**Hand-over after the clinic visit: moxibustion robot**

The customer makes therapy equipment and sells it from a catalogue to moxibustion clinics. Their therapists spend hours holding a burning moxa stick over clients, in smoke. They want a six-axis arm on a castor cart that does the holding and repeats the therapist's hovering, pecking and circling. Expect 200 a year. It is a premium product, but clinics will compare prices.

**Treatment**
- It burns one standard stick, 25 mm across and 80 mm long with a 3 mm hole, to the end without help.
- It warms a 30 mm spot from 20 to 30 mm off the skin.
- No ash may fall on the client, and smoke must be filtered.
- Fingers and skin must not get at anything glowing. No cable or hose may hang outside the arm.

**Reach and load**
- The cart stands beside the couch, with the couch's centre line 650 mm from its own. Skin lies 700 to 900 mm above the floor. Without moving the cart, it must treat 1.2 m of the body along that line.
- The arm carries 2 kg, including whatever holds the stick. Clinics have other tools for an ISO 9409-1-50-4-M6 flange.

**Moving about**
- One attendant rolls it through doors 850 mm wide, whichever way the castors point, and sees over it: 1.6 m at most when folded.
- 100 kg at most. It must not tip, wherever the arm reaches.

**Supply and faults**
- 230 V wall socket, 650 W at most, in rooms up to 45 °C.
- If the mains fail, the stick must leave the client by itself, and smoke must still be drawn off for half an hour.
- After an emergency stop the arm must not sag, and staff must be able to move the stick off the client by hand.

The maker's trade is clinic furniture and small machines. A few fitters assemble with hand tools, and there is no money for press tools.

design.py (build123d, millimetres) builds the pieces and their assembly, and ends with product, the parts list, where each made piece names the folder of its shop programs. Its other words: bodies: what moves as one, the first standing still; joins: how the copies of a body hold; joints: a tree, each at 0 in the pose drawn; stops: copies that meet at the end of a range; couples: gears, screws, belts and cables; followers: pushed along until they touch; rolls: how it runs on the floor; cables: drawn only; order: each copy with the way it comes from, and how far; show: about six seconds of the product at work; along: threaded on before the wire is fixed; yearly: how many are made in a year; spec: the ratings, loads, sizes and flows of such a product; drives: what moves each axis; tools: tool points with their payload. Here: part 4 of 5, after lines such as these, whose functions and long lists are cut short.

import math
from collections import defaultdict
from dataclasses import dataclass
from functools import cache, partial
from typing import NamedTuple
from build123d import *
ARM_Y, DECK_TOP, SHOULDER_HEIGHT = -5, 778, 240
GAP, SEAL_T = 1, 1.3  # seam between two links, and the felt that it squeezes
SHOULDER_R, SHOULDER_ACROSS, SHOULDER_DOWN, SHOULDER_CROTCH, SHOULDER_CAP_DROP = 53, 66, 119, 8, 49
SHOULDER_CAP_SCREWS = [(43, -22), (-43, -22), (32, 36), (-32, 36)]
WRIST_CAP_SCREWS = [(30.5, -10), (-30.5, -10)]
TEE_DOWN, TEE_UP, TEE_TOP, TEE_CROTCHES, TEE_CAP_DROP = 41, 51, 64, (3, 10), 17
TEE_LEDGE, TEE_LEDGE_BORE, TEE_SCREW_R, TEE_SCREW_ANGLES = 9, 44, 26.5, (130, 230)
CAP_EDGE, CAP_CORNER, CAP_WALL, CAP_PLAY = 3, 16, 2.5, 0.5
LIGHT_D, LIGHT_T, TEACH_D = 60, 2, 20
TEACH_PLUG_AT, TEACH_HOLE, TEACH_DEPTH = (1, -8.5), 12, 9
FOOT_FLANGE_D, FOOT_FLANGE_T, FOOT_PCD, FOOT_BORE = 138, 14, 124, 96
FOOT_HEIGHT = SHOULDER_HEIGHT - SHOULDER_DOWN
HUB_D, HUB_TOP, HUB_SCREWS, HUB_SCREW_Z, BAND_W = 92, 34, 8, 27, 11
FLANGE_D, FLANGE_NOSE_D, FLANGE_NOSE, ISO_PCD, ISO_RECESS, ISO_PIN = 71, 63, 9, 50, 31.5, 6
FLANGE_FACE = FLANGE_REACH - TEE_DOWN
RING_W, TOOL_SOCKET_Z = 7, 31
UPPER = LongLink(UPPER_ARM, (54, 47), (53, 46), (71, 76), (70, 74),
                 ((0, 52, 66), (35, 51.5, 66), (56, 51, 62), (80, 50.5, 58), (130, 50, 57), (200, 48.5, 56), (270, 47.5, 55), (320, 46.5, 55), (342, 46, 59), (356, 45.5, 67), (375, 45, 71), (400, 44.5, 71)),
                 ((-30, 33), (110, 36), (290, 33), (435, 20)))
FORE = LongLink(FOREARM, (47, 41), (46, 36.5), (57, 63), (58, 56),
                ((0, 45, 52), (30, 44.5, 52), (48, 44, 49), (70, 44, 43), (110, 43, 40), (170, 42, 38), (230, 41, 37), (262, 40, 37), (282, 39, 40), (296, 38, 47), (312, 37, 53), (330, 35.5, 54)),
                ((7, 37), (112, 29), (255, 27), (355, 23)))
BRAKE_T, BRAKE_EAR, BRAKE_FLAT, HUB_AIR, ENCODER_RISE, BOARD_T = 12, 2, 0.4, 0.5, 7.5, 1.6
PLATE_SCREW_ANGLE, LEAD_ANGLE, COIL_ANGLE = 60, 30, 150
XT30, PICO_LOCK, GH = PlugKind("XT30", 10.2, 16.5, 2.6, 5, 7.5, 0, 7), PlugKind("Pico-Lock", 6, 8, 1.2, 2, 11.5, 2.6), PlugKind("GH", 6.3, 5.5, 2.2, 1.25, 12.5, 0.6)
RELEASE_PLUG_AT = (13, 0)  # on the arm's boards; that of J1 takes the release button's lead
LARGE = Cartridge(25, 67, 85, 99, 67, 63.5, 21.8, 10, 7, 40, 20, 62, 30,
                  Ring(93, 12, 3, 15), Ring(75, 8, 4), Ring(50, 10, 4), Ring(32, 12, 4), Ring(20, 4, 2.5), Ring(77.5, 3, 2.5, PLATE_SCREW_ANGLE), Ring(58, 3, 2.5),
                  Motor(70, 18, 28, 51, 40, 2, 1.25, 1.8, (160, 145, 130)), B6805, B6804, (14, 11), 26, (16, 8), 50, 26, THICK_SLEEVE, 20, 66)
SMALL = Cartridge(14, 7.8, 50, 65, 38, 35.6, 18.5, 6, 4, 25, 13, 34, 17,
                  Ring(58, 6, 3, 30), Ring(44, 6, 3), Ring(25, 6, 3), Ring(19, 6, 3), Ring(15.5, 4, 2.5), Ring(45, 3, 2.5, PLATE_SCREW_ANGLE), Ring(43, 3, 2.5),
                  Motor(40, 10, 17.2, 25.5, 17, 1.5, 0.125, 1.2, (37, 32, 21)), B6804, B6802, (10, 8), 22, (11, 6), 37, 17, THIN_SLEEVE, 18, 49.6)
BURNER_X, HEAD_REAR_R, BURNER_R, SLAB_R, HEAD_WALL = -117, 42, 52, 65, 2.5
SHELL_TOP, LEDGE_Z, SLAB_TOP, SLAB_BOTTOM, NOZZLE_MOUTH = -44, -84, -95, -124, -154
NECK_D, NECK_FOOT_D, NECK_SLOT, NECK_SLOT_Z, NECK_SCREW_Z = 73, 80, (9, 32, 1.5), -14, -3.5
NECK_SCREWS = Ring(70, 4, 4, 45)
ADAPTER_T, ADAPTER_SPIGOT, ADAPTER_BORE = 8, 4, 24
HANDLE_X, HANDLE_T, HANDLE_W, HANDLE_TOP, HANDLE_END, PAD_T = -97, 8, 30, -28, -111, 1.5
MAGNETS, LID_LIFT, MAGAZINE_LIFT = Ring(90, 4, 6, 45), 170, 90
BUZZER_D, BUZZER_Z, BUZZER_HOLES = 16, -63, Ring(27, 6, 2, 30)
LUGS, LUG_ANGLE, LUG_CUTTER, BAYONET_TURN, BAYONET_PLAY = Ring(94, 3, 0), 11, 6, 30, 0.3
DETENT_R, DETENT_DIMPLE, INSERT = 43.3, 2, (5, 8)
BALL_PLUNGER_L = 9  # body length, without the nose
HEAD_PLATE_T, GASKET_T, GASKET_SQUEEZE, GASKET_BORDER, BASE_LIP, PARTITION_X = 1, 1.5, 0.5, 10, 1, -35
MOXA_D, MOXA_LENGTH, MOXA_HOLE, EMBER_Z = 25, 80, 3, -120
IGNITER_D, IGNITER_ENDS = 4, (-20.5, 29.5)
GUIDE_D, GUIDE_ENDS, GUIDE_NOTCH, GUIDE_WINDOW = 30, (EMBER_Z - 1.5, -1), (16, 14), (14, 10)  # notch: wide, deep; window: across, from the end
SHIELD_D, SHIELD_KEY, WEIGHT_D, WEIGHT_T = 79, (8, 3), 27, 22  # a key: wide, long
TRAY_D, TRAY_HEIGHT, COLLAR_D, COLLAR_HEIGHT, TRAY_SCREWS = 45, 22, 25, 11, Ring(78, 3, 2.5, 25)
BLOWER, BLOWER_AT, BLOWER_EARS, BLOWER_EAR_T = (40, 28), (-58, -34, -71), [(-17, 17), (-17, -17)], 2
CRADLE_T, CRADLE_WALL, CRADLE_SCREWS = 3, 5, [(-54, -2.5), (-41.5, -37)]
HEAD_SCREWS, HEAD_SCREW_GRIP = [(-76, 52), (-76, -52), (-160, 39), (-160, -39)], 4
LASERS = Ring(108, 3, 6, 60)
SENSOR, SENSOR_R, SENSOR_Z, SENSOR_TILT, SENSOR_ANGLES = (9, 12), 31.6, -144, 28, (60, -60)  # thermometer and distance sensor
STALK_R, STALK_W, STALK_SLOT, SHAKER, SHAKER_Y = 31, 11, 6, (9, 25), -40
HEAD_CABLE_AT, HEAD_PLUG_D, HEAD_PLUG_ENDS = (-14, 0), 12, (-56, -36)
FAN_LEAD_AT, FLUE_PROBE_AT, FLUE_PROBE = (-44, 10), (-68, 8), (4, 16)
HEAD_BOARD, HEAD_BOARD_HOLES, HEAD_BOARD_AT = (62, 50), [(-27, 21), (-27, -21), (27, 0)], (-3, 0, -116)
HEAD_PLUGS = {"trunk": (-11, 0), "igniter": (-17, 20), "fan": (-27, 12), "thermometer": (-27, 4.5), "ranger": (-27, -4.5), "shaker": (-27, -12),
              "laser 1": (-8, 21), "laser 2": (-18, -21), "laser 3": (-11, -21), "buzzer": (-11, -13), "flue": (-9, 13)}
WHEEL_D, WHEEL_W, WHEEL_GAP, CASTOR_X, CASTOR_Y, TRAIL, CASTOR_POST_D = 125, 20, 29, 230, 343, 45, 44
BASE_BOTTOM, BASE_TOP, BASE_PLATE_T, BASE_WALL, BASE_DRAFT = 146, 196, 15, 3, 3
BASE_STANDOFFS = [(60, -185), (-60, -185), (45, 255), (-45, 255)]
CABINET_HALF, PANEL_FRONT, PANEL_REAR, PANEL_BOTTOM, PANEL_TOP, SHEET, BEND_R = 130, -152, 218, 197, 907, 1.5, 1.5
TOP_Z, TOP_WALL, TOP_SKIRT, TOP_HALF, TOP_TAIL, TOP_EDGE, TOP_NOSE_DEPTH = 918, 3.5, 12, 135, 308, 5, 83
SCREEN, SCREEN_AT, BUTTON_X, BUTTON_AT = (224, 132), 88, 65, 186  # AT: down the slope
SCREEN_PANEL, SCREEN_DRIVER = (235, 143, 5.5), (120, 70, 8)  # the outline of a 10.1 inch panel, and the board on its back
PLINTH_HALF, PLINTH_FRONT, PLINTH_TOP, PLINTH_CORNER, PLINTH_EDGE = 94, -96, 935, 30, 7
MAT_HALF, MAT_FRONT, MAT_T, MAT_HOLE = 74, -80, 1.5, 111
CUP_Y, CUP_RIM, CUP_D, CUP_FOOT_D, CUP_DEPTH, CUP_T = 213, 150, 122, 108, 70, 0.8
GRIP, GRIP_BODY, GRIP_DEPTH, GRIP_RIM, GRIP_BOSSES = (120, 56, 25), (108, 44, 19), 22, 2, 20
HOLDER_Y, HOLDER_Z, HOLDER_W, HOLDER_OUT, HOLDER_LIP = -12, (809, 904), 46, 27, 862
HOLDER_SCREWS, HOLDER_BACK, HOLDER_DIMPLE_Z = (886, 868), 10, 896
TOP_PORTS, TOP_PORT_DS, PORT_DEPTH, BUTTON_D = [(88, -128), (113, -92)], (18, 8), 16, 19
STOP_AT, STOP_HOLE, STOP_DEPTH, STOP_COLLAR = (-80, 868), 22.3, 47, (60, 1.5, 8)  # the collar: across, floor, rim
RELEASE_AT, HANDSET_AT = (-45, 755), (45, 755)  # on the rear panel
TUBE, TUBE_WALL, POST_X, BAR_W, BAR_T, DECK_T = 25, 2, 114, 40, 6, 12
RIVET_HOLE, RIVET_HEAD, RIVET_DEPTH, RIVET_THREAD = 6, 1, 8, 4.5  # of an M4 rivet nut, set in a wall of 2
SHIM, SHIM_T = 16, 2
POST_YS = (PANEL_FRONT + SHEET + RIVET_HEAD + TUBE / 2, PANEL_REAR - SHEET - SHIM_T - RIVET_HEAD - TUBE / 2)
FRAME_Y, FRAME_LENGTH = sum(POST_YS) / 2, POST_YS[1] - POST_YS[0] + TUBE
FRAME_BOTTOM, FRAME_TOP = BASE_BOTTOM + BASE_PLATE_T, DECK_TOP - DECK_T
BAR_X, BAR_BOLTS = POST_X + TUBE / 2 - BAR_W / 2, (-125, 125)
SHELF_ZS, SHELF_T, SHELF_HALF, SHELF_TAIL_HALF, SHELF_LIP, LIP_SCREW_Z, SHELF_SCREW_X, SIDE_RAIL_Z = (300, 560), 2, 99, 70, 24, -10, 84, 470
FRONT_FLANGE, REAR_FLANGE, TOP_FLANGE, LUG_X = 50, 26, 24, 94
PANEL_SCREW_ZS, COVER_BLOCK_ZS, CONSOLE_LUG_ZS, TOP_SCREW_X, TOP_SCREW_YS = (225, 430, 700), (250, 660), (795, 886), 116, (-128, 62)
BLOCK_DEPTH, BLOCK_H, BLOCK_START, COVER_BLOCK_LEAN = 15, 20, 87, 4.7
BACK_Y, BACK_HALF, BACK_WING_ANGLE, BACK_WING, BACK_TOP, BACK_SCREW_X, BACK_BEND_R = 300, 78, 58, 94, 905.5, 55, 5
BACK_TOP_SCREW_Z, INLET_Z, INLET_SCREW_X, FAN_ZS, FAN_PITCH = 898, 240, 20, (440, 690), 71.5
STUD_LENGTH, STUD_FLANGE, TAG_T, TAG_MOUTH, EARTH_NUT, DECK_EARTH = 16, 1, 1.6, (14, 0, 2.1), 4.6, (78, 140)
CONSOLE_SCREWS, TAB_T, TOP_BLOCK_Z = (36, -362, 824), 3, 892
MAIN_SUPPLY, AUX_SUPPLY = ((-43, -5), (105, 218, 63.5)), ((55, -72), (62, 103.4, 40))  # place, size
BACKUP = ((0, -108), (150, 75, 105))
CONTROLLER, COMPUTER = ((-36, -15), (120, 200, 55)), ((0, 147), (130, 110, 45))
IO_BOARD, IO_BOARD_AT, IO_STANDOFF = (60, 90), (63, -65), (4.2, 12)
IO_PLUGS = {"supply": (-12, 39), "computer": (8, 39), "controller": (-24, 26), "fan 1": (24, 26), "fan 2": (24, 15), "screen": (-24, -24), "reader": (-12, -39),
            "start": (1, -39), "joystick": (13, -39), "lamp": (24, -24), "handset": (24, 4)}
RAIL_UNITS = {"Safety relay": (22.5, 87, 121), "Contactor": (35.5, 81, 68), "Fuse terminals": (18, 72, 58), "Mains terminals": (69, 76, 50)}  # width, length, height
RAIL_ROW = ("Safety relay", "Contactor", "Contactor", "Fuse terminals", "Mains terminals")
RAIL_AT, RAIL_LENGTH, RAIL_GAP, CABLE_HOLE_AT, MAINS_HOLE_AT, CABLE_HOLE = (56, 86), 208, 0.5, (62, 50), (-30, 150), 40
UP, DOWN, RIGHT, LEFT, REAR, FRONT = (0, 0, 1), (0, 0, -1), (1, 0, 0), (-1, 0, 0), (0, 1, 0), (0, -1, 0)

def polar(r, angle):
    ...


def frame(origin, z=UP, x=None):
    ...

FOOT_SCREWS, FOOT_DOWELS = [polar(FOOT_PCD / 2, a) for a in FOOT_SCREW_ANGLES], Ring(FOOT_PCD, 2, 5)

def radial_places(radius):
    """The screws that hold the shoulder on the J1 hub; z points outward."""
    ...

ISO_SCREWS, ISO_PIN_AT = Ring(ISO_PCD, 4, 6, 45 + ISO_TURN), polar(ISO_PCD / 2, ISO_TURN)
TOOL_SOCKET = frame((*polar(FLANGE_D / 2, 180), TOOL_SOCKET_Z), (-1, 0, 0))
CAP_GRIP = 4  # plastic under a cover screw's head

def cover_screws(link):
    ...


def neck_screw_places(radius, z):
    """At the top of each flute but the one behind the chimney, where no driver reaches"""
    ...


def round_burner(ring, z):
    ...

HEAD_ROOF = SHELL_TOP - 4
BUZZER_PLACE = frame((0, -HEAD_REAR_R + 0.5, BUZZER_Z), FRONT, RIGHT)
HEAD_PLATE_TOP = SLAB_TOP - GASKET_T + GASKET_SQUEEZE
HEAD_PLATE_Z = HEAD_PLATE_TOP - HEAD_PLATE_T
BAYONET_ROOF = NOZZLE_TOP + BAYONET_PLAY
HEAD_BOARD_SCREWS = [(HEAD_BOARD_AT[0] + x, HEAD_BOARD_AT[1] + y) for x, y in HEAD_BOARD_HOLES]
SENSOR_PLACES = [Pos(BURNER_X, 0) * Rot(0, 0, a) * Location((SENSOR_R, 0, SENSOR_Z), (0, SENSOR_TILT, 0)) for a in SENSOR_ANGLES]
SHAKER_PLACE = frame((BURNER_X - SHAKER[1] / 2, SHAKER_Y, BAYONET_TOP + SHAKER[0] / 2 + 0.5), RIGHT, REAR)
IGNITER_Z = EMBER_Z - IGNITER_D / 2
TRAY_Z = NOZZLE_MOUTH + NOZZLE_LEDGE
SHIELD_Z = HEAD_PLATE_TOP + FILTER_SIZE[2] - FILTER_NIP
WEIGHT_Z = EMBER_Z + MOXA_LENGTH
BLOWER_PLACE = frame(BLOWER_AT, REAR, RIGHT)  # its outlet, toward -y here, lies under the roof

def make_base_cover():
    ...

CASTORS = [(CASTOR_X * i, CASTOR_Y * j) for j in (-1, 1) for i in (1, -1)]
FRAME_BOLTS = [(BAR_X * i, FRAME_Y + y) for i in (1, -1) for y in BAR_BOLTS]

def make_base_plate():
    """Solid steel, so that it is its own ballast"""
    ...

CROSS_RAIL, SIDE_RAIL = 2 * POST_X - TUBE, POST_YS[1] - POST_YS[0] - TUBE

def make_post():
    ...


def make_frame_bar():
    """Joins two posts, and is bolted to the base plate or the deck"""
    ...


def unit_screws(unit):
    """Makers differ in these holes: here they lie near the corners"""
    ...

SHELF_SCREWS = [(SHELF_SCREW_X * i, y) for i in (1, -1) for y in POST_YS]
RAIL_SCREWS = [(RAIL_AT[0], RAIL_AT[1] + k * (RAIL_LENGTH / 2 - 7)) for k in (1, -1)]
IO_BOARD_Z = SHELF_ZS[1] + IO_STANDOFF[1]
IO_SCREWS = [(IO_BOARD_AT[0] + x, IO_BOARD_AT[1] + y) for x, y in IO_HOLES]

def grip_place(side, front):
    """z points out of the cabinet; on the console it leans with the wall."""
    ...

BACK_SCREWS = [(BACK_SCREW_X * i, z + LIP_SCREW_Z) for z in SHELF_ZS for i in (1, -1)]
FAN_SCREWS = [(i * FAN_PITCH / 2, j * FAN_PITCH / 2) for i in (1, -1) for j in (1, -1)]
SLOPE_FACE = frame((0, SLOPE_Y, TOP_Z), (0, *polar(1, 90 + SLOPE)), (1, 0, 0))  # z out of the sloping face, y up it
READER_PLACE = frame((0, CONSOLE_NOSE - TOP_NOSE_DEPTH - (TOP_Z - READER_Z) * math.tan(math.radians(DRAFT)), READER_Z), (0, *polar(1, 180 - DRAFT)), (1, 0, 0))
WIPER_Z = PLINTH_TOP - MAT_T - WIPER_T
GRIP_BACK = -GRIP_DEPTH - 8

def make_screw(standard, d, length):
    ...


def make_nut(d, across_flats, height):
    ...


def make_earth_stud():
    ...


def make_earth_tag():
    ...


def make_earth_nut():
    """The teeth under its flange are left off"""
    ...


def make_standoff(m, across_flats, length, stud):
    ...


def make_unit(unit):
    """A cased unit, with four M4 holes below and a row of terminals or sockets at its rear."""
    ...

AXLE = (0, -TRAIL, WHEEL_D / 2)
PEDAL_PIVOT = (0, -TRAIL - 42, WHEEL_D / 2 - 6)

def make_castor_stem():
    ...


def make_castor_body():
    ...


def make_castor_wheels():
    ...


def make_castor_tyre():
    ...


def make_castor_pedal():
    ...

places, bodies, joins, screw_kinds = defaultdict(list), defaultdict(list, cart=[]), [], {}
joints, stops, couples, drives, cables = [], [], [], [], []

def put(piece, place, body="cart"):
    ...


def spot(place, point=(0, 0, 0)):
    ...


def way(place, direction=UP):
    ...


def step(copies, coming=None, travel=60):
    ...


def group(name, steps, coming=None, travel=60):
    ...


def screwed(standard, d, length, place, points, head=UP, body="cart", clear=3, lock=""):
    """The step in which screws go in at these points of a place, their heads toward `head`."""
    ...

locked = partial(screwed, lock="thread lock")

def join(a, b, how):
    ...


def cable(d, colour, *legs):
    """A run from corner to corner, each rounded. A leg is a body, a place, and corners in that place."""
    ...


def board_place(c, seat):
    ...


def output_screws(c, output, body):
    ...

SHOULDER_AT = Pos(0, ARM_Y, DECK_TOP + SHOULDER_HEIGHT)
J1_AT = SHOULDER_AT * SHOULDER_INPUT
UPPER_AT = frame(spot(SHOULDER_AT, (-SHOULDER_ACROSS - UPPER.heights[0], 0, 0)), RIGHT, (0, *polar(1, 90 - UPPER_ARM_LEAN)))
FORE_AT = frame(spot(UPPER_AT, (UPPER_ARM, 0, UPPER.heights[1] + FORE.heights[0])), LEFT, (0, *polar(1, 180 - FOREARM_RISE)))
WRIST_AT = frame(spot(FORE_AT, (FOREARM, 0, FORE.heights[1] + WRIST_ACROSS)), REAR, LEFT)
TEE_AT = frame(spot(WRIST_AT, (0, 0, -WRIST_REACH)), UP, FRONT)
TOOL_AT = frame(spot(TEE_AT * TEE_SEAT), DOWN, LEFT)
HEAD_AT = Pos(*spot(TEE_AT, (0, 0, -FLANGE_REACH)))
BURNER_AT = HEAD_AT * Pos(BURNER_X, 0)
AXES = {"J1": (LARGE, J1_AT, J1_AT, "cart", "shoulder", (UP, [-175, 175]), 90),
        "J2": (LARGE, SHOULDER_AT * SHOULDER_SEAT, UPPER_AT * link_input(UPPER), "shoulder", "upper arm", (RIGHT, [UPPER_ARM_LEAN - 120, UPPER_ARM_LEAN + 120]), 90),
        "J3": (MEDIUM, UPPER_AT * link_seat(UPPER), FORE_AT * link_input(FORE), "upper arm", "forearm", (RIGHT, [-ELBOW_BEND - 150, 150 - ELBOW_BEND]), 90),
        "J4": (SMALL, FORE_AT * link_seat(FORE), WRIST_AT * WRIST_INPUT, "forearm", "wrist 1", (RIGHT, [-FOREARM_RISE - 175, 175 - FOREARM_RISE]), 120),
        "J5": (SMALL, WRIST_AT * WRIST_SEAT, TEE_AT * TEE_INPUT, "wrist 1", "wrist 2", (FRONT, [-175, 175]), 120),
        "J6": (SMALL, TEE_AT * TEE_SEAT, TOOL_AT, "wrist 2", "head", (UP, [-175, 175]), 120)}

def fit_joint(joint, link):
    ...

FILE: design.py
def fit_link(joint, piece, place):
    c, _, output, _, body, *_ = AXES[joint]
    link = put(piece, place, body)
    return link, [step(link, way(output), 40), output_screws(c, output, body)]


def fit_cover(piece, place, coming, m, screws, body):
    return [step(put(piece, place, body), way(place, coming), 70), screwed("ISO4762", m, 10, place, screws, coming, body)]


def build_arm():
    foot = put("Foot", J1_AT)
    dowels = [put("Dowel 5x14", J1_AT * Pos(x, y, z - 7)) for x, y, z in FOOT_DOWELS.points(-FOOT_HEIGHT)]
    for dowel in dowels:
        join(dowel, foot, "press")
    steps = [step(foot), step(dowels, DOWN, 15), *fit_joint("J1", foot), *fit_link("J1", "J1 hub", J1_AT)[1]]
    shoulder, band = put("Shoulder", SHOULDER_AT, "shoulder"), put("Shoulder band", J1_AT * Pos(0, 0, HUB_SCREW_Z - BAND_W / 2), "shoulder")
    join(band, shoulder, "press")  # both bands are stretched on and grip by their own pull
    steps += [step(shoulder, UP, 50), *[locked("ISO10642", 4, 16, J1_AT * place, [(0, 0, -0.5)], UP, "shoulder") for place in radial_places(SHOULDER_R)], {"put": [band], "in_place": "opened"}]
    steps += fit_joint("J2", shoulder)
    for driven, carried, piece, place in (("J2", "J3", "Upper arm", UPPER_AT), ("J3", "J4", "Forearm", FORE_AT), ("J4", "J5", "Wrist elbow", WRIST_AT), ("J5", "J6", "Wrist tee", TEE_AT)):
        link, more = fit_link(driven, piece, place)
        steps += more + fit_joint(carried, link)
    flange, more = fit_link("J6", "Tool flange", TOOL_AT)
    ring, socket, pin = put("Flange band", TOOL_AT * Pos(0, 0, GAP + 0.3), "head"), put("Tool socket", TOOL_AT * TOOL_SOCKET, "head"), put("Dowel 6x12", TOOL_AT * Pos(*ISO_PIN_AT, FLANGE_FACE - 6), "head")
    for a, how in ((ring, "press"), (socket, "glue"), (pin, "press")):
        join(a, flange, how)
    steps += more + [{"put": [ring], "in_place": "opened"}, step(socket, RIGHT, 20), step(pin, DOWN, 15)]
    steps += fit_cover("Shoulder cap", SHOULDER_AT, RIGHT, 3, [(CAP_EDGE + CAP_GRIP, y, z) for y, z in SHOULDER_CAP_SCREWS], "shoulder")
    for piece, link, place, body in (("Upper arm cover", UPPER, UPPER_AT, "upper arm"), ("Forearm cover", FORE, FORE_AT, "forearm")):
        steps += fit_cover(piece, place, DOWN, 3, [(x, y, -CAP_GRIP) for x, y, _ in cover_screws(link)], body)
    steps += fit_cover("Wrist cap", WRIST_AT, RIGHT, 2.5, [(CAP_EDGE + CAP_GRIP, y, z) for y, z in WRIST_CAP_SCREWS], "wrist 1")
    steps += fit_cover("Tee cap", TEE_AT, UP, 2.5, [(*polar(TEE_SCREW_R, a), TEE_UP + CAP_GRIP) for a in TEE_SCREW_ANGLES], "wrist 2")
    light = [put(piece, TEE_AT * Pos(0, 0, TEE_TOP - LIGHT_T), "wrist 2") for piece in ("Light ring", "Teach button")]
    join(light[1], "Tee cap-1", "snap")
    return steps + [step(light, UP, 20)]


def build_lid():
    lid, handle = (put(piece, BURNER_AT, "lid") for piece in ("Head lid", "Lid handle"))
    pad = put("Handle pad", BURNER_AT * frame((HANDLE_X + HANDLE_T, 0, (SHELL_TOP + HANDLE_END) / 2), RIGHT, REAR), "lid")
    magnets = [put("Magnet", BURNER_AT * Pos(*p), "lid") for p in MAGNETS.points(SHELL_TOP)]
    for part, holder in (*[(magnet, lid) for magnet in magnets], (handle, lid), (pad, handle)):
        join(part, holder, "glue")
    joints.append({"name": "lid", "type": "slide", "on": "head", "moves": "lid", "at": spot(BURNER_AT), "axis": UP, "range": [0, LID_LIFT], "comes_out": True, "holds_by": [magnets[0], "Magnet-1"]})
    return [step(lid), step(magnets, DOWN, 15), step(handle, LEFT, 20), step(pad, RIGHT, 5)]


def build_magazine():
    """Stick and weight are dropped in from the top."""
    at = lambda piece, z=0, body="magazine", turn=0: put(piece, BURNER_AT * Location((0, 0, z), (0, 0, turn)), body)
    guide, shield, seal, cap = at("Guide tube"), at("Heat shield", SHIELD_Z), at("Lid seal", SHIELD_Z + HEAD_PLATE_T), at("Guide cap", GUIDE_ENDS[1])
    rests = [at("Stick rest", GUIDE_ENDS[0] - HEAD_PLATE_T, turn=turn) for turn in (0, 180)]
    moxa, weight = at("Moxa stick", EMBER_Z, "stick"), at("Stick weight", WEIGHT_Z, "stick")
    for parts, holder, how in (([shield, *rests], guide, "weld"), ([seal, cap], guide, "press"), ([weight], moxa, "rests")):
        for part in parts:
            join(part, holder, how)
    down, up = EMBER_Z - GUIDE_ENDS[0], GUIDE_ENDS[1] - WEIGHT_Z - WEIGHT_T
    joints.extend([{"name": "magazine", "type": "slide", "on": "head", "moves": "magazine", "at": spot(BURNER_AT), "axis": UP, "range": [0, MAGAZINE_LIFT], "after": {"lid": LID_LIFT},
                    "comes_out": True, "holds_by": "hand"},  # let go, it sinks back on the filter
                   {"name": "feed", "type": "slide", "on": "magazine", "moves": "stick", "at": spot(BURNER_AT), "axis": UP, "range": [-down, up]}])
    stops.extend([{"joint": "magazine", "at": 0, "between": [shield, "Smoke filter-1"]},
                  {"joint": "feed", "at": -down, "between": [moxa, rests[0]]}, {"joint": "feed", "at": up, "between": [weight, cap]}])
    return [step(guide), step(shield, UP, 50), step(rests, DOWN, 10), step(seal, UP, 50), step(moxa, UP, 125), step(weight, UP, 45), step(cap, UP, 35)]


def build_head():
    """It is built and tried on the bench, and goes on the adapter whole."""
    at = lambda piece, *point: put(piece, HEAD_AT * Pos(*point), "head")
    adapter = put("Head adapter", TOOL_AT, "head")
    neck, shell, duct, cradle, base = (at(piece, 0, 0, 0) for piece in ("Head neck", "Head shell", "Smoke duct", "Blower cradle", "Head base"))
    blower, buzzer, plug = put("Smoke blower", HEAD_AT * BLOWER_PLACE, "head"), put("Buzzer", HEAD_AT * BUZZER_PLACE * Pos(0, 0, -8), "head"), at("Head plug", *HEAD_CABLE_AT, 0)
    magnets = [at("Magnet", *p) for p in round_burner(MAGNETS, SHELL_TOP - 3)]
    plate, gasket, tube = at("Head plate", 0, 0, HEAD_PLATE_Z), at("Head gasket", 0, 0, HEAD_PLATE_TOP), at("Burner tube", BURNER_X, 0, 0)
    grommet, sleeve, probe = at("Head grommet", *HEAD_CABLE_AT, HEAD_PLATE_TOP), at("Thin sleeve", *FAN_LEAD_AT, HEAD_PLATE_Z - 3), at("Flue probe", *FLUE_PROBE_AT, HEAD_PLATE_Z - 4)
    igniter, shaker = put("Igniter", BURNER_AT * frame((0, IGNITER_ENDS[0], IGNITER_Z), REAR), "head"), put("Shaker motor", HEAD_AT * SHAKER_PLACE, "head")
    nozzle, guard, floor = at("Nozzle", BURNER_X, 0, 0), at("Skin guard", BURNER_X, 0, NOZZLE_MOUTH), at("Tray floor", BURNER_X, 0, TRAY_Z)
    wall, collar, gauze = (at(piece, BURNER_X, 0, TRAY_Z + HEAD_PLATE_T + z) for piece, z in (("Tray wall", 0), ("Tray collar", 0), ("Ash gauze", COLLAR_HEIGHT)))
    plunger = [put(piece, BURNER_AT * frame((DETENT_R, 0, BAYONET_ROOF), DOWN), "head") for piece in ("Plunger body", "Plunger ball")]
    insert = at("Insert M4", BURNER_X + DETENT_R, 0, BAYONET_ROOF + BALL_PLUNGER_L)
    sensors = [put(piece, HEAD_AT * place, "head") for piece, place in zip(("Skin thermometer", "Distance sensor"), SENSOR_PLACES)]
    lasers = [at("Laser pointer", *p) for p in round_burner(LASERS, SLAB_BOTTOM + 1)]
    board, smoke_filter = at("Head board", *HEAD_BOARD_AT), at("Smoke filter", BURNER_X, 0, HEAD_PLATE_TOP)
    for parts, holder, how in ((magnets + [buzzer], shell, "glue"), ([plug], shell, "snap"), ([shaker, *sensors, *lasers], base, "glue"), ([insert], base, "press"), ([tube], plate, "weld"), ([sleeve, probe, gasket], plate, "glue"),
                               ([wall, collar], floor, "weld"), ([gauze], collar, "weld"), ([guard], nozzle, "glue"), ([smoke_filter], plate, "rests")):
        for part in parts:
            join(part, holder, how)
    join(igniter, tube, "glue")  # its cold ends are set in ceramic cement
    tray = [step(floor), step(collar, UP, 15), step(gauze, UP, 10), step(wall, UP, 30)]
    head = [step(shell), step(magnets, UP, 10), step(buzzer, FRONT, 15), step(plug, UP, 20), step(duct, UP, 60),
            *group("blower", [step(cradle), step(blower, REAR, 45), screwed("TAPPING", 2.2, 6.5, HEAD_AT * BLOWER_PLACE, [(*p, BLOWER_EAR_T) for p in BLOWER_EARS], UP, "head")], DOWN, 60),
            screwed("TAPPING", 2.2, 13, HEAD_AT, [(*p, HEAD_ROOF - CRADLE_T) for p in CRADLE_SCREWS], DOWN, "head", 45),
            step(neck, UP, 20), screwed("ISO4762", 4, 10, HEAD_AT, NECK_SCREWS.points(HEAD_ROOF), DOWN, "head", 55, "nylon patch"),
            *group("burner", [step(plate), step(tube, DOWN, 15), step(igniter, REAR, 60), step([grommet, sleeve, probe], UP, 20), step(gasket, UP, 10)], DOWN, 30),
            *group("head base", [step(base), step(insert, UP, 25), {"put": [shaker], "path": [[1 - SHAKER[1], 0, 0], [0, 0, 30]]},
                                 *[step(s, way(place, DOWN), 20) for s, place in zip(sensors, SENSOR_PLACES)], step(lasers, UP, 35), step(board, UP, 30),
                                 screwed("TAPPING", 2.2, 6.5, HEAD_AT, [(*p, HEAD_BOARD_AT[2] + BOARD_T) for p in HEAD_BOARD_SCREWS], UP, "head"),
                                 {"group": "nozzle", "steps": [step(nozzle), step(guard, DOWN, 10), *group("ash tray", tray, UP, 40), locked("ISO7045", TRAY_SCREWS.m, 5, BURNER_AT, TRAY_SCREWS.points(TRAY_Z + HEAD_PLATE_T), UP, "head", 35)]},
                                 {**step("@nozzle", DOWN, 40), "turn": {"at": spot(BURNER_AT), "axis": UP, "angle": -BAYONET_TURN}}, step(plunger, UP, 25)], DOWN, 70),
            screwed("TAPPING", 2.9, 13, HEAD_AT, [(*p, HEAD_PLATE_Z - HEAD_SCREW_GRIP) for p in HEAD_SCREWS], DOWN, "head", 65),
            step(smoke_filter, UP, 70), *group("magazine", build_magazine(), UP, MAGAZINE_LIFT), *group("lid", build_lid(), UP, 100)]
    return [step(adapter, DOWN, 20), locked("ISO4762", 6, 16, TOOL_AT, ISO_SCREWS.points(FLANGE_FACE + ADAPTER_T), UP, "head"), *group("head", head, DOWN, 40),
            *[locked("ISO10642", 3, 10, HEAD_AT * place, [(0, 0, 0)], UP, "head") for place in neck_screw_places(NECK_D / 2 - NECK_SLOT[2], NECK_SCREW_Z)]]


HERE = Location()
# The earth points: z stands off the metal, and the wire leaves along x
EARTHS = {"Rear panel-1": frame((40, BACK_Y - SHEET, 215), FRONT, UP), "Base plate-1": frame((0, 163, FRAME_BOTTOM), UP, REAR), "Side rail-1": frame((POST_X - TUBE / 2, 100, SIDE_RAIL_Z), LEFT, DOWN),
          "Right panel-1": frame((CABINET_HALF - SHEET, 120, 812), LEFT, REAR), "Left panel-1": frame((SHEET - CABINET_HALF, 120, 812), RIGHT, REAR)}
TAGS = {**{name: place * Pos(0, 0, STUD_FLANGE) for name, place in EARTHS.items()}, "Deck-1": frame((*DECK_EARTH, DECK_TOP), UP, LEFT)}
TAGS["onward"] = TAGS["Rear panel-1"] * Location((0, 0, TAG_T + EARTH_NUT), (0, 0, -90))


def fit_tag(name):
    return [step(put(piece, TAGS[name] * Pos(0, 0, z)), way(TAGS[name]), 20) for piece, z in (("Earth tag", 0), ("Earth nut", TAG_T))]


def fit_earth(holder):
    stud = put("Earth stud", EARTHS[holder])
    join(stud, holder, "weld")  # before coating, and masked
    return [step(stud, way(EARTHS[holder]), 10), *fit_tag(holder)]


def fit_rivet_nuts(holders, points, head):
    """The points lie on their heads."""
    nuts = [put("Rivet nut", frame(p, head)) for p in points]
    for nut, holder in zip(nuts, holders):
        join(nut, holder, "stake")
    return step(nuts, head, 15)


def build_castor(k, x, y):
    place, name = Location((x, y, 0), (0, 0, 0 if y < 0 else 180)), f"castor {k}"
    stem, body, wheels = put("Castor stem", place), put("Castor body", place, name), put("Castor wheels", place, f"wheels {k}")
    tyres = [put("Castor tyre", place * frame(Vector(AXLE) + (i * WHEEL_GAP / 2, 0, 0), (i, 0, 0)), f"wheels {k}") for i in (1, -1)]
    pedal = put("Castor pedal", place * Pos(*PEDAL_PIVOT), f"pedal {k}")
    joints.extend([{"name": f"swivel {k}", "type": "hinge", "on": "cart", "moves": name, "at": [x, y, BASE_BOTTOM], "axis": UP},
                   {"name": f"wheel {k}", "type": "hinge", "on": name, "moves": f"wheels {k}", "at": spot(place, AXLE), "axis": RIGHT},
                   {"name": f"pedal {k}", "type": "hinge", "on": name, "moves": f"pedal {k}", "at": spot(place, PEDAL_PIVOT), "axis": way(place, RIGHT), "range": [0, 20], "holds_by": [pedal, body]}])
    return [step([stem, body, wheels, *tyres, pedal], DOWN, 40), step(put("Castor nut", Pos(x, y, FRAME_BOTTOM)), UP, 15)]


def build_frame():
    post_z, middle = FRAME_BOTTOM + BAR_T, (POST_YS[0] + TUBE / 2)
    low, high = ([put("Frame bar", Pos(i * BAR_X, FRAME_Y, z)) for i in (1, -1)] for z in (FRAME_BOTTOM, FRAME_TOP - BAR_T))
    posts = [[put("Post", Location((i * POST_X, y, post_z), (0, 0, turn))) for y, turn in zip(POST_YS, (0, 180))] for i in (1, -1)]
    sides = [put("Side rail", frame((i * POST_X, middle, SIDE_RAIL_Z), REAR, RIGHT)) for i in (1, -1)]
    rails = [put("Cross rail", frame((-CROSS_RAIL / 2, y, z - RIVET_HEAD - TUBE / 2), RIGHT, FRONT)) for z in SHELF_ZS for y in POST_YS]
    for k, pair in enumerate(posts):  # MIG fillet welds
        for j, post in enumerate(pair):
            for other in (low[k], high[k], sides[k], rails[j], rails[j + 2]):
                join(post, other, "weld")
    nuts = [fit_rivet_nuts([pair[j] for pair in posts for _ in PANEL_SCREW_ZS], [(i * POST_X, y, z) for i in (1, -1) for z in PANEL_SCREW_ZS], head)
            for j, (y, head) in enumerate(((PANEL_FRONT + SHEET, FRONT), (PANEL_REAR - SHEET - SHIM_T, REAR)))]
    nuts.append(fit_rivet_nuts([rail for rail in rails for _ in (1, -1)], [(i * SHELF_SCREW_X, y, z) for z in SHELF_ZS for y in POST_YS for i in (1, -1)], UP))
    return [step(low[0]), step(posts[0], UP, 20), step(sides[0], RIGHT, 40), step(high[0], UP, 20), step(rails, LEFT, 20),
            *group("left ladder", [step(low[1]), step(posts[1], UP, 20), step(sides[1], LEFT, 40), step(high[1], UP, 20)], LEFT, 30), *fit_earth(sides[0]), *nuts]


def build_shelf(piece, z, units):
    shelf_at = Pos(0, 0, z)
    tray = put(piece, shelf_at)
    steps = [step(tray), fit_rivet_nuts([tray] * 2, [(i * BACK_SCREW_X, BACK_Y - SHEET, z + LIP_SCREW_Z) for i in (1, -1)], REAR)]
    for name, unit in units:
        steps += [step(put(name, Pos(*unit[0], z + SHELF_T)), UP, 20), screwed("ISO7380", 4, 6, shelf_at, [(*p, 0) for p in unit_screws(unit)], DOWN)]
    return steps


def rail_y(k):
    """The middle of a unit in the row, which is centred on the rail."""
    widths = [RAIL_UNITS[name][0] + RAIL_GAP for name in RAIL_ROW]
    return RAIL_AT[1] - sum(widths) / 2 + sum(widths[:k]) + widths[k] / 2


def build_shelves():
    low, high = (z + SHELF_T for z in SHELF_ZS)
    supply = build_shelf("Supply shelf", SHELF_ZS[0], (("Arm supply", MAIN_SUPPLY), ("Auxiliary supply", AUX_SUPPLY)))
    rail = put("Equipment rail", Pos(*RAIL_AT, low))
    units = [put(name, Pos(RAIL_AT[0], rail_y(k), low)) for k, name in enumerate(RAIL_ROW)]
    for unit in units:
        join(unit, rail, "clamp")
    supply += [step(rail, UP, 20), step(units, REAR, 220), screwed("ISO7380", 4, 10, HERE, [(*p, low + 1) for p in RAIL_SCREWS]),
               step([put("Lock nut M4", frame((*p, SHELF_ZS[0]), DOWN)) for p in RAIL_SCREWS], DOWN, 15), step(put("Shelf grommet", Pos(*MAINS_HOLE_AT, low)), UP, 10)]
    control = build_shelf("Control shelf", SHELF_ZS[1], (("Arm controller", CONTROLLER), ("Interface computer", COMPUTER)))
    standoffs = [put("Shelf standoff", Pos(*p, SHELF_ZS[1])) for p in IO_SCREWS]
    for post in standoffs:
        join(post, "Control shelf-1", "press")
    control.insert(1, step(standoffs, DOWN, 20))
    control += [step(put("IO board", Pos(*IO_BOARD_AT, IO_BOARD_Z)), UP, 20),
                locked("ISO4762", 3, 6, HERE, [(*p, IO_BOARD_Z + BOARD_T) for p in IO_SCREWS]), step(put("Shelf grommet", Pos(*CABLE_HOLE_AT, high)), UP, 10)]
    steps = []
    for name, parts, z in (("supply shelf", supply, low), ("control shelf", control, high)):
        steps += [{"group": name, "steps": parts}, {"put": ["@" + name], "path": [[0, 0, 8], [0, 480, 0]]}, *[screwed("ISO7380", 4, 12, HERE, [(*p, z) for p in SHELF_SCREWS if p[1] == y]) for y in POST_YS]]
    return steps


def fit_grip(side, front):
    place = grip_place(side, front)
    return [step(put("Grip", place), (side, 0, 0), 40), step(put("Grip clamp", place), (-side, 0, 0), 40),
            screwed("TAPPING", 2.9, 9.5, place, [(k * GRIP_BOSSES, 0, GRIP_BACK - SHEET) for k in (1, -1)], DOWN)]

def build_sides():
    right = [step(put("Right panel", HERE)), *fit_earth("Right panel-1"), *fit_grip(1, False), step(put("Handset holder", frame((CABINET_HALF, HOLDER_Y, 0), RIGHT, REAR)), RIGHT, 20),
             screwed("TAPPING", 2.9, 9.5, HERE, [(CABINET_HALF - SHEET, HOLDER_Y, z) for z in HOLDER_SCREWS], LEFT)]
    hole = frame((-CABINET_HALF, *STOP_AT), LEFT, REAR)
    stop_at = hole * Pos(0, 0, STOP_COLLAR[1])
    stop = [put("Stop button body", stop_at), put("Stop button head", stop_at, "stop button")]
    joints.append({"name": "stop", "type": "slide", "on": "cart", "moves": "stop button", "at": spot(stop_at), "axis": RIGHT, "range": [0, 5], "holds_by": stop})
    left = [step(put("Left panel", HERE)), *fit_earth("Left panel-1"), *fit_grip(-1, False), step(put("Stop button collar", hole), LEFT, 20), step(stop, LEFT, 60),
            step(put("Stop button nut", hole * Pos(0, 0, -SHEET - 6)), RIGHT, 60), step(put("Stop button contacts", stop_at), RIGHT, 30)]
    flange_screws = lambda length, y, head: screwed("ISO7380", 4, length, HERE, [(i * POST_X, y, z) for i in (1, -1) for z in PANEL_SCREW_ZS], head)
    shims = [step([put("Panel shim", frame((i * POST_X, PANEL_REAR - SHEET, z), FRONT, (i, 0, 0))) for z in PANEL_SCREW_ZS], (-i, 0, 0), 30) for i in (1, -1)]
    return [{"group": "housing", "steps": [*right, *group("left side", left, LEFT, 90), *build_top()]}, {"put": ["@housing"], "path": [[0, -SHIM_T / 2, 0], [0, 0, 600]]}, *build_console(),
            flange_screws(12, PANEL_FRONT, FRONT), *shims, flange_screws(16, PANEL_REAR, REAR)]


def lug_screws(heights):
    return screwed("TAPPING", 2.9, 9.5, HERE, [(i * LUG_X, PANEL_FRONT + SHEET, z) for i in (1, -1) for z in heights], REAR)


def fit_blocks(piece, heights, holder):
    blocks = [put(piece, Location((0, PANEL_FRONT, z), (0, turn, 0)) * Pos(0, 0, -BLOCK_H / 2)) for z in heights for turn in (0, 180)]
    for lug in blocks:
        join(lug, holder, "glue")
    return step(blocks, REAR, 40)


def build_front():
    cover, pocket = put("Front cover", HERE), put("Pocket", HERE)
    join(pocket, cover, "glue")  # solvent cement
    return [*group("front", [step(cover), fit_blocks("Cover block", COVER_BLOCK_ZS, cover), step(pocket, FRONT, 50)], FRONT, 40), lug_screws(COVER_BLOCK_ZS)]


def build_console():
    shell, (x, y, z) = put("Console shell", HERE), CONSOLE_SCREWS
    steps = [step(shell), *fit_grip(1, True), *fit_grip(-1, True), fit_blocks("Console block", CONSOLE_LUG_ZS, shell)]
    return [{"group": "console", "steps": steps}, {"put": ["@console"], "path": [[0, 0, -140], [0, -300, 0]]}, *[lug_screws([h]) for h in CONSOLE_LUG_ZS],
            screwed("TAPPING", 2.9, 13, HERE, [(i * x, y + TAB_T + 0.2, z) for i in (1, -1)], REAR)]


def build_top():
    cover, screen = put("Top cover", HERE), put("Touch screen", SLOPE_FACE * Pos(0, -SCREEN_AT, -TOP_WALL))
    bezel, reader = put("Reader bezel", READER_PLACE), put("Card reader", READER_PLACE)
    buttons = [put(name, SLOPE_FACE * Pos(i * BUTTON_X, -BUTTON_AT)) for name, i in (("Start button", -1), ("Joystick", 1))]
    nuts = [put("Button nut", SLOPE_FACE * Pos(i * BUTTON_X, -BUTTON_AT, -TOP_WALL - 3)) for i in (1, -1)]
    ports = [put(name, Pos(*p, TOP_Z)) for name, p in zip(("USB socket", "Power lamp"), TOP_PORTS)]
    blocks = [put("Top block", frame((i * BACK_SCREW_X + BLOCK_H / 2, BACK_Y - SHEET, TOP_BLOCK_Z), LEFT, FRONT)) for i in (1, -1)]
    for part in (*blocks, bezel, *ports):
        join(part, cover, "glue")
    for part in (screen, reader):
        join(part, cover, "glue")  # foam tape, which lets them be changed
    steps = [step(cover), step(blocks, DOWN, 30), step(screen, way(SLOPE_FACE, DOWN), 30), step(buttons, way(SLOPE_FACE), 35), step(nuts, way(SLOPE_FACE, DOWN), 30), step(reader, FRONT, 10), step(bezel, FRONT, 10), step(ports, UP, 25)]
    return [*group("top", steps, UP, 140), screwed("TAPPING", 2.9, 9.5, HERE, [(i * TOP_SCREW_X, y, PANEL_TOP - SHEET) for i in (1, -1) for y in TOP_SCREW_YS], DOWN)]


def build_rear():
    inside, steps = BACK_Y - SHEET, [step(put("Rear panel", HERE)), *fit_earth("Rear panel-1"), *fit_tag("onward")]
    for z in FAN_ZS:
        steps += [step(put("Cabinet fan", frame((0, inside, z), FRONT, RIGHT)), FRONT, 20), screwed("ISO7380", 4, 35, HERE, [(x, BACK_Y, z + y) for x, y in FAN_SCREWS], REAR),
                  step([put("Lock nut M4", frame((x, inside - 25, z + y), FRONT)) for x, y in FAN_SCREWS], FRONT, 15)]
    steps += [step(put("Mains inlet", frame((0, BACK_Y, INLET_Z), REAR, LEFT)), REAR, 40), screwed("ISO10642", 3, 10, HERE, [(i * INLET_SCREW_X, BACK_Y + 3, INLET_Z) for i in (1, -1)], REAR),
              step([put("Lock nut M3", frame((i * INLET_SCREW_X, inside, INLET_Z), FRONT, RIGHT)) for i in (1, -1)], FRONT, 40)]
    fittings = [frame((x, BACK_Y, z), REAR, LEFT) for x, z in (RELEASE_AT, HANDSET_AT)]
    steps += [step([put(piece, place) for piece, place in zip(("Release button", "Handset socket"), fittings)], REAR, 30), step([put("Button nut", place * Pos(0, 0, -SHEET - 3)) for place in fittings], FRONT, 30)]
    return [*group("rear", steps, REAR, 100), screwed("ISO7380", 4, 12, HERE, [(x, BACK_Y, z) for x, z in BACK_SCREWS], REAR),
            screwed("TAPPING", 2.9, 9.5, HERE, [(i * BACK_SCREW_X, BACK_Y, BACK_TOP_SCREW_Z) for i in (1, -1)], REAR)]


def build_robot():
    steps = [step(put("Base plate", Pos(0, 0, BASE_BOTTOM))), *fit_earth("Base plate-1"), *[s for k, p in enumerate(CASTORS, 1) for s in build_castor(k, *p)],
             step(put("Backup supply", Pos(*BACKUP[0], FRAME_BOTTOM)), UP, 20), screwed("ISO7380", 4, 20, HERE, [(*p, BASE_BOTTOM) for p in unit_screws(BACKUP)], DOWN),
             step([put("Base standoff", Pos(*p, FRAME_BOTTOM)) for p in BASE_STANDOFFS], UP, 20), step(put("Base cover", HERE), UP, 130),
             screwed("ISO7380", 5, 10, HERE, [(*p, BASE_TOP) for p in BASE_STANDOFFS]),
             *group("frame", build_frame(), UP, 120), locked("ISO4762", 8, 20, HERE, [(*p, FRAME_BOTTOM + BAR_T) for p in FRAME_BOLTS], clear=110),
             step(put("Deck", Pos(0, 0, FRAME_TOP)), UP, 20), locked("ISO4762", 8, 16, HERE, [(*p, FRAME_TOP - BAR_T) for p in FRAME_BOLTS], DOWN),
             screwed("ISO7380", 4, 20, HERE, [(*DECK_EARTH, FRAME_TOP)], DOWN), *fit_tag("Deck-1"), *build_shelves(), *build_sides(), *build_front(),
             *group("arm", build_arm() + build_head(), UP, 180), locked("ISO4762", 6, 25, J1_AT, [(*p, FOOT_FLANGE_T - FOOT_HEIGHT) for p in FOOT_SCREWS], clear=150), *build_rear()]
    wiper = put("Arm wiper", Pos(0, ARM_Y, WIPER_Z))
    join(wiper, "Top cover-1", "glue")
    steps.append({"put": [wiper], "in_place": "opened"})
    for i, place in ((1, Pos(0, 0, PLINTH_TOP - MAT_T)), (-1, Location((0, 0, PLINTH_TOP), (0, 180, 0)))):
        mat = put("Deck mat", place)
        join(mat, "Top cover-1", "rests")
        steps.append({"put": [mat], "path": [[0, 0, 4], [i * 150, 0, 0]]})
    cup, snuffer = (put(piece, Pos(0, CUP_Y, PLINTH_TOP + CUP_T - CUP_DEPTH)) for piece in ("Ash cup", "Snuffer"))
    join(cup, "Top cover-1", "rests")
    join(snuffer, cup, "weld")
    return steps + group("ash cup", [step(cup), step(snuffer, UP, 80)], UP, 90)


order = build_robot()


# ---------------------------------------------------------------- Wiring
# In the cart the wires are bundled and tied to the frame; here each runs by itself
PAIR, PHASES, QUAD = ("red", "black"), ("orange", "yellow", "brown"), ("red", "black", "white", "green")
LOGIC_LINE, BRAKE_LINE, CAN_PAIR = "orange", "purple", ("white", "blue")


def cores(d, colours, body, place, *corners):
    """Two to four wires that run side by side."""
    for colour, aside in zip(colours, ((1, 1, 1), (-1, -1, 1), (1, -1, -1), (-1, 1, -1))):
        cable(d, colour, (body, place, *[tuple(Vector(p) + Vector(aside) * (0.53 * d)) for p in corners]))


def wire_joint(joint):
    c, seat, _, fixed, *_ = AXES[joint]
    cores(c.motor.wire, PHASES, fixed, seat, *[(*polar(c.lead_r, LEAD_ANGLE), z) for z in (c.front_z - c.motor.length, c.board_z + 1)])
    cores(1, PAIR, fixed, seat, *[(*polar(c.lead_r - 2, COIL_ANGLE), z) for z in (c.brake_z - BRAKE_T, c.board_z + 1)])


def at_plug(joint, name, k):
    """A core's way out of a plug on a drive board: where it leaves, and where it first bends."""
    c, seat, _, fixed, *_ = AXES[joint]
    kind, at, facing = c.plugs[name]
    place = board_place(c, seat) * Location((*at, BOARD_T), (0, 0, facing))
    return fixed, place, (kind.reach - kind.sunk, k * kind.pitch, kind.height), (kind.reach + kind.run, k * kind.pitch, kind.height + kind.lift)


def into_joint(joint, power, k):
    body, place, *points = at_plug(joint, "feed" if power else "feed signals", k)
    return body, place, *points[::-1]


def out_of_joint(joint, power, k, d, side):
    """From the onward plug through the board's grommet into the cable tube, whose length takes the twist."""
    c, seat, output, fixed, moving, *_ = AXES[joint]
    name = "onward signals" if not power else "wrists" if joint == "J3" else "onward"
    kind, (x, y), facing = c.plugs[name]
    aside, height = k * (d + 0.1), BOARD_T + kind.height + kind.lift
    turn = [(x + aside, aside, height)] if name == "wrists" else []
    hole = (Rot(0, 0, 0 if turn else facing) * Pos(1.5 if power else 1.4 - c.tube[1] / 2, aside)).position
    return [at_plug(joint, name, k)[:3], (fixed, board_place(c, seat), *turn, (hole.X, hole.Y, height), (hole.X, hole.Y, -8)), (moving, output, (0, side, c.tube_end))]


def wire_trunk(colour, power, k):
    """One core of the daisy chain; k is its pole's place in the plug. In the links the signal cores lie on both sides of the power pair."""
    thick, thin = (2.2, 1.4) if power else (0.8, 0.8)
    s, t = (k * (d + 0.1) if power else math.copysign(d + 0.1, k) + 0.9 * k for d in (2.2, 1.4))
    x, y, z = terminal(CONTROLLER, 1, 1 + k / 2 if power else k / 6)
    _, place, _, bend = at_plug("J1", "feed" if power else "feed signals", k)
    tied = (bend[0] - 8 * power, *bend[1:])  # the power pair is tied further in, clear of the deck's edge
    cable(thick, colour, ("cart", HERE, (x, y, z), (x, y, 680), (*spot(place, tied)[:2], 720)), into_joint("J1", power, k))
    behind = lambda c: BOARD_T + XT30.height - c.board_z
    ways = {"J2": (thick, s, "shoulder", SHOULDER_AT, [(0, -62), (behind(LARGE) - SHOULDER_ACROSS, -62)]), "J3": (thick, s, "upper arm", UPPER_AT, [(0, 28), (325, 28), (345, 8)]),
            "J4": (thin, t, "forearm", FORE_AT, [(0, 18), (272, 18)]), "J5": (thin, t, "wrist 1", WRIST_AT, [(-44, 0)]), "J6": (thin, t, "wrist 2", TEE_AT, [(-27.6, 0)])}
    for before, (joint, (d, side, body, place, corners)) in zip(AXES, ways.items()):
        cable(d, colour, *out_of_joint(before, power, k, d, side), (body, place, *[(x, side, z) for x, z in corners]), into_joint(joint, power, k))
    if colour != BRAKE_LINE:  # the loop in the neck lets the head down far enough to unplug it
        x, (low, high) = HEAD_CABLE_AT[0], HEAD_PLUG_ENDS
        cable(thin, colour, *out_of_joint("J6", power, k, thin, t), ("head", HEAD_AT, (0, t, -19), (24, t, -19), (24, t, -29), (x, t, -29), (x, t, high)))
        cable(thin, colour, ("head", HEAD_AT, (x, t, low), (x, t, HEAD_PLUG_Z)))


HEAD_PLUG_Z = HEAD_BOARD_AT[2] + BOARD_T + 2.5


def head_lead(d, colours, plug, *corners):
    x, y = (a + b for a, b in zip(HEAD_PLUGS[plug], HEAD_BOARD_AT))
    cores(d, colours, "head", HEAD_AT, *corners, (x, y, corners[-1][2]), (x, y, HEAD_PLUG_Z))


def wire_head():
    bend = IGNITER_ENDS[1] + 5
    head_lead(1.2, PAIR, "igniter", (BURNER_X, IGNITER_ENDS[1], IGNITER_Z), (BURNER_X, bend, IGNITER_Z), (BURNER_X, bend, -104), (-50, 22, -104))
    head_lead(0.9, QUAD[:3], "fan", (FAN_LEAD_AT[0], BLOWER_AT[1] + BLOWER[1], -80), (*FAN_LEAD_AT, -80), (*FAN_LEAD_AT, -105))
    head_lead(0.7, PAIR, "flue", (*FLUE_PROBE_AT, HEAD_PLATE_Z - 4), (*FLUE_PROBE_AT, -107))
    for plug, place in zip(("thermometer", "ranger"), SENSOR_PLACES):
        x, y, z = spot(place, (0, 0, SENSOR[1] + 3))
        head_lead(0.7, QUAD, plug, spot(place, (0, 0, SENSOR[1])), (x, y, z), (x, y, -108))
    head_lead(0.7, PAIR, "shaker", *[spot(SHAKER_PLACE, (0, 0, SHAKER[1] + z)) for z in (0, 5)], (-85, -38, -104), (-50, -12, -101))
    for k, ((x, y, _), detour) in enumerate(zip(round_burner(LASERS, 0), ([(-50, 28, -101)], [(-140, -30, -102), (-110, -36, -102), (-60, -30, -102)], [(-60, -36, -104)])), 1):
        head_lead(0.7, PAIR, f"laser {k}", (x, y, -109), (x, y, detour[0][2]), *detour)
    head_lead(0.7, PAIR, "buzzer", (0, 8.5 - HEAD_REAR_R, BUZZER_Z), (0, -20, BUZZER_Z), (-17.5, -3.5, -82), (-17.5, -3.5, -104))
    z, x = FLANGE_FACE - TOOL_SOCKET_Z, HEAD_CABLE_AT[0] - 3
    cores(0.7, QUAD, "head", HEAD_AT, (FLANGE_D / 2 - 12, 0, z), (7, 0, z), (7, 6, -17), (7, 24, -17), (7, 24, -26), (x, 0, -26), (x, 0, HEAD_PLUG_ENDS[1]))  # tool socket
    cores(0.7, QUAD, "wrist 2", TEE_AT, (*TEACH_PLUG_AT, -TEE_DOWN - SMALL.board_z + BOARD_T + 2.5), (*TEACH_PLUG_AT, 45), (0, 0, 49), (0, 0, TEE_TOP - LIGHT_T - TEACH_DEPTH))


def terminal(unit, shelf_number, k):
    """One of the seven along a cased unit's rear."""
    (x, y), (w, length, h) = unit
    return x + (k - 3) * (w - 16) / 7, y + length / 2 - 6, SHELF_ZS[shelf_number] + SHELF_T + h / 2


def backup_terminal(k):
    x, y, z = terminal(BACKUP, 0, k)
    return x, y, z - SHELF_ZS[0] - SHELF_T + FRAME_BOTTOM


def rail_terminal(name, side, along, copy=0):
    return RAIL_AT[0] + 30 * side, rail_y(RAIL_ROW.index(name) + copy) + along, SHELF_ZS[0] + SHELF_T + 0.65 * RAIL_UNITS[name][2]


def io_plug(name):
    return IO_BOARD_AT[0] + IO_PLUGS[name][0], IO_BOARD_AT[1] + IO_PLUGS[name][1], IO_BOARD_Z + BOARD_T + 2.5


def rise(point, z):
    return point, (*point[:2], z)


def drop(point, z):
    return rise(point, z)[::-1]


def riser(hole, dx, dy, low, high):
    return [(hole[0] + dx, hole[1] + dy, z) for z in (low, high)]


def wire_cart():
    def run(d, colour, *corners):
        """One wire or sheathed cable, or with several colours so many wires."""
        if isinstance(colour, str):
            return cable(d, colour, ("cart", HERE, *corners))
        cores(d, colour, "cart", HERE, *corners)

    over = lambda d, colour, a, b, z: run(d, colour, *rise(a, z), *drop(b, z))
    mains = lambda side, along, z: drop(rail_terminal("Mains terminals", side, along), z)
    tag = lambda name, length: [spot(TAGS[name] * Pos(x, 0), TAG_MOUTH) for x in (0, length)]
    blade = BACK_Y - 30
    for colour, x, dy, z in (("brown", 7, 22, 365), ("blue", -7, 8, 358)):
        run(2.8, colour, (x, blade, INLET_Z - 15.5), (x, 240, INLET_Z - 15.5), *riser(MAINS_HOLE_AT, x, 0, 250, z), *mains(-1, dy, z))
    run(2.8, "green", *tag("Rear panel-1", 25), (40, 258, 254), (0, 250, INLET_Z - 11.5), (0, blade, INLET_Z - 11.5))
    run(2.8, "green", *tag("onward", 18), (60, 240, 225), *riser(MAINS_HOLE_AT, 0, -8, 250, 372), *mains(-1, -10, 372))
    run(2.8, "green", *tag("Base plate-1", 16), *riser(MAINS_HOLE_AT, 0, 8, 240, 380), *mains(-1, 31, 380))
    run(2.8, "green", *tag("Side rail-1", 26), *mains(1, -8, 400))
    for name, length, y, z, along in (("Deck-1", 14, DECK_EARTH[1], None, 2), ("Right panel-1", 21, 155, 812, 12), ("Left panel-1", 36, 170, 800, 22)):
        run(2.8, "green", *tag(name, length), *[(50, y, z)] * bool(z), (50, y, 745), (POST_X, y, 715), (POST_X, y, 535), *mains(1, along, 500))
    over(6, "grey", rail_terminal("Mains terminals", 1, 31), terminal(MAIN_SUPPLY, 0, 0), 415)
    contactor, up = partial(rail_terminal, "Contactor"), lambda dx, dy, z: riser(CABLE_HOLE_AT, dx, dy, 500, z)
    fuse = lambda side, k: rail_terminal("Fuse terminals", side, 6 * k)  # k: brakes, logic, 24 V converter
    beside = lambda k, side, y, z: [*rise(backup_terminal(k), 272 + 3 * k), (side * POST_X, y, 272 + 3 * k), (side * POST_X, y, z)]  # up past the shelf's edge
    run(3.4, "red", *beside(0, -1, -60, 385), *drop(terminal(MAIN_SUPPLY, 0, 6), 385))
    run(3.4, "black", *beside(1, -1, -45, 395), *drop(terminal(MAIN_SUPPLY, 0, 4), 395))
    run(3.4, "red", *beside(6, 1, -62, 385), *drop(contactor(-1, -12), 385))
    run(2.2, "red", *beside(5, 1, -50, 430), *drop(fuse(-1, 0), 430))
    run(2.2, "black", *beside(4, 1, -38, 365), *drop(terminal(AUX_SUPPLY, 0, 1), 365))
    run(1.4, QUAD, *beside(3, 1, -22, 470), *up(-3, -2, 670), *drop(terminal(CONTROLLER, 1, 3.6), 670))
    over(2.2, "red", fuse(1, 1), terminal(AUX_SUPPLY, 0, 0), 440)
    over(3.4, "red", contactor(1, -12), contactor(1, -12, 1), 385)
    run(3.4, "red", *rise(contactor(-1, -12, 1), 470), *up(-4, 9, 630), *drop(terminal(CONTROLLER, 1, 6), 630))
    run(3.4, "black", *rise(terminal(MAIN_SUPPLY, 0, 5), 460), *up(-9, 3, 640), *drop(terminal(CONTROLLER, 1, 5), 640))
    run(1.8, LOGIC_LINE, *rise(fuse(1, 0), 460), *up(1, 12, 650), *drop(terminal(CONTROLLER, 1, 1.8), 650))
    over(1.8, BRAKE_LINE, fuse(1, -1), contactor(1, -3, 1), 375)
    over(1.8, BRAKE_LINE, contactor(-1, -3, 1), contactor(-1, -3), 375)
    run(1.8, BRAKE_LINE, *rise(contactor(1, -3), 460), *up(11, 5, 660), *drop(terminal(CONTROLLER, 1, 2.2), 660))
    release = lambda dx, dz: [(RELEASE_AT[0] + dx, y, RELEASE_AT[1] + dz) for y in (BACK_Y - 20, 180)]
    run(1.8, "red", *release(3, -3), (45, 120, 690), *up(2, 0, 680)[::-1], *drop(fuse(1, -1), 450))
    run(1.8, "black", *release(-3, -3), *drop(terminal(CONTROLLER, 1, 5), 700))
    run(0.8, PAIR, *release(0, 3), *drop(spot(board_place(LARGE, J1_AT), (*RELEASE_PLUG_AT, BOARD_T + 2.5)), 745))
    over(1.8, PAIR, terminal(AUX_SUPPLY, 0, 6), rail_terminal("Safety relay", 1, -6), 400)
    for copy in (0, 1):  # coil and mirror contact
        over(1.4, QUAD, rail_terminal("Safety relay", -1, 6 - 6 * copy), contactor(-1, 10, copy), 400 + 10 * copy)
    run(1.4, QUAD, *rise(rail_terminal("Safety relay", -1, -7), 460), *up(-11, -4, 635), *drop(terminal(CONTROLLER, 1, 2.75), 635))
    run(1.2, PAIR[::-1], *[(HANDSET_AT[0], y, HANDSET_AT[1]) for y in (BACK_Y - 20, 180)], *drop(io_plug("handset"), 680))
    run(2.2, PAIR, *rise(terminal(AUX_SUPPLY, 0, 5), 450), *riser(CABLE_HOLE_AT, -4, -9, 500, 620), *drop(io_plug("supply"), 620))
    run(5, "yellow", *rise(rail_terminal("Safety relay", 1, 6), 470), *riser(CABLE_HOLE_AT, 9, -2, 500, 700), (-40, -110, 735), (-40, -110, 810), (-55, STOP_AT[0], STOP_AT[1] + 5), (STOP_DEPTH - CABINET_HALF - STOP_COLLAR[1], STOP_AT[0], STOP_AT[1] + 5))
    over(1.8, PAIR, io_plug("controller"), terminal(CONTROLLER, 1, 4), 655)
    over(5, "black", io_plug("computer"), terminal(COMPUTER, 1, 6), 665)
    over(5, "grey", terminal(CONTROLLER, 1, 3.2), terminal(COMPUTER, 1, 2), 645)
    fans = [((40, BACK_Y - 14, z + 20), (58, BACK_Y - 14, z + 20)) for z in FAN_ZS]
    run(1.4, PAIR, *fans[0], *riser(CABLE_HOLE_AT, 6, 9, 490, 630), *drop(io_plug("fan 1"), 630))
    run(1.4, PAIR, *fans[1], *drop(io_plug("fan 2"), 690))
    screen_back = TOP_WALL + SCREEN_PANEL[2] + SCREEN_DRIVER[2]
    behind = lambda x, down, depth: [spot(SLOPE_FACE, (x, -down, -z)) for z in (depth, depth + 22)]
    for colours, ends, x, plug, z in ((PAIR, behind(30, SCREEN_AT, screen_back), 30, "screen", 700), (PAIR, behind(-BUTTON_X, BUTTON_AT, 24), -30, "start", 715),
                                      (QUAD, behind(BUTTON_X, BUTTON_AT, 24), 55, "joystick", 700), (QUAD, [spot(READER_PLACE, (0, 0, z)) for z in (0, -40)], 0, "reader", 708)):
        run(1.4, colours, *ends, (x, -270, 795), (x, -190, 745), *drop(io_plug(plug), z))
    run(5, "black", *behind(-30, SCREEN_AT, screen_back), (-20, -190, 745), (-10, -100, 690), *drop(terminal(COMPUTER, 1, 1), 690))
    run(4.5, "black", *rise((*TOP_PORTS[0], TOP_Z - PORT_DEPTH), 850), (45, -115, 810), (45, -115, 735), *drop(terminal(COMPUTER, 1, 4), 720))
    run(1.2, PAIR, *rise((*TOP_PORTS[1], TOP_Z - PORT_DEPTH), 860), (55, -105, 810), (55, -105, 740), *drop(io_plug("lamp"), 700))


for name in AXES:
    wire_joint(name)
for number, core in enumerate(PAIR):
    wire_trunk(core, True, number - 0.5)
for number, core in enumerate((LOGIC_LINE, *CAN_PAIR, BRAKE_LINE)):
    wire_trunk(core, False, number - 1.5)
wire_head()
wire_cart()

if __name__ == "__main__":
    assembly = Compound(children=[
        *[place * make_base_plate() for place in places["Base plate"]],  # Base plate
        *[place * make_earth_stud() for place in places["Earth stud"]],  # Earth stud
        *[place * make_earth_tag() for place in places["Earth tag"]],  # Earth tag
        *[place * make_earth_nut() for place in places["Earth nut"]],  # Earth nut
        *[place * make_castor_stem() for place in places["Castor stem"]],  # Castor stem
        *[place * make_castor_body() for place in places["Castor body"]],  # Castor body
        *[place * make_castor_wheels() for place in places["Castor wheels"]],  # Castor wheels
        *[place * make_castor_tyre() for place in places["Castor tyre"]],  # Castor tyre
        *[place * make_castor_pedal() for place in places["Castor pedal"]],  # Castor pedal
        *[place * make_nut(12, 18, 6) for place in places["Castor nut"]],  # Castor nut
        *[place * make_unit(BACKUP) for place in places["Backup supply"]],  # Backup supply
        *[place * make_standoff(5, 10, 32, 8) for place in places["Base standoff"]],  # Base standoff
        *[place * make_base_cover() for place in places["Base cover"]],  # Base cover
        *[place * make_screw("ISO7380", 5, 10) for place in places["Button screw M5x10"]],  # Button screw M5x10
        *[place * make_frame_bar() for place in places["Frame bar"]],  # Frame bar
        *[place * make_post() for place in places["Post"]],  # Post
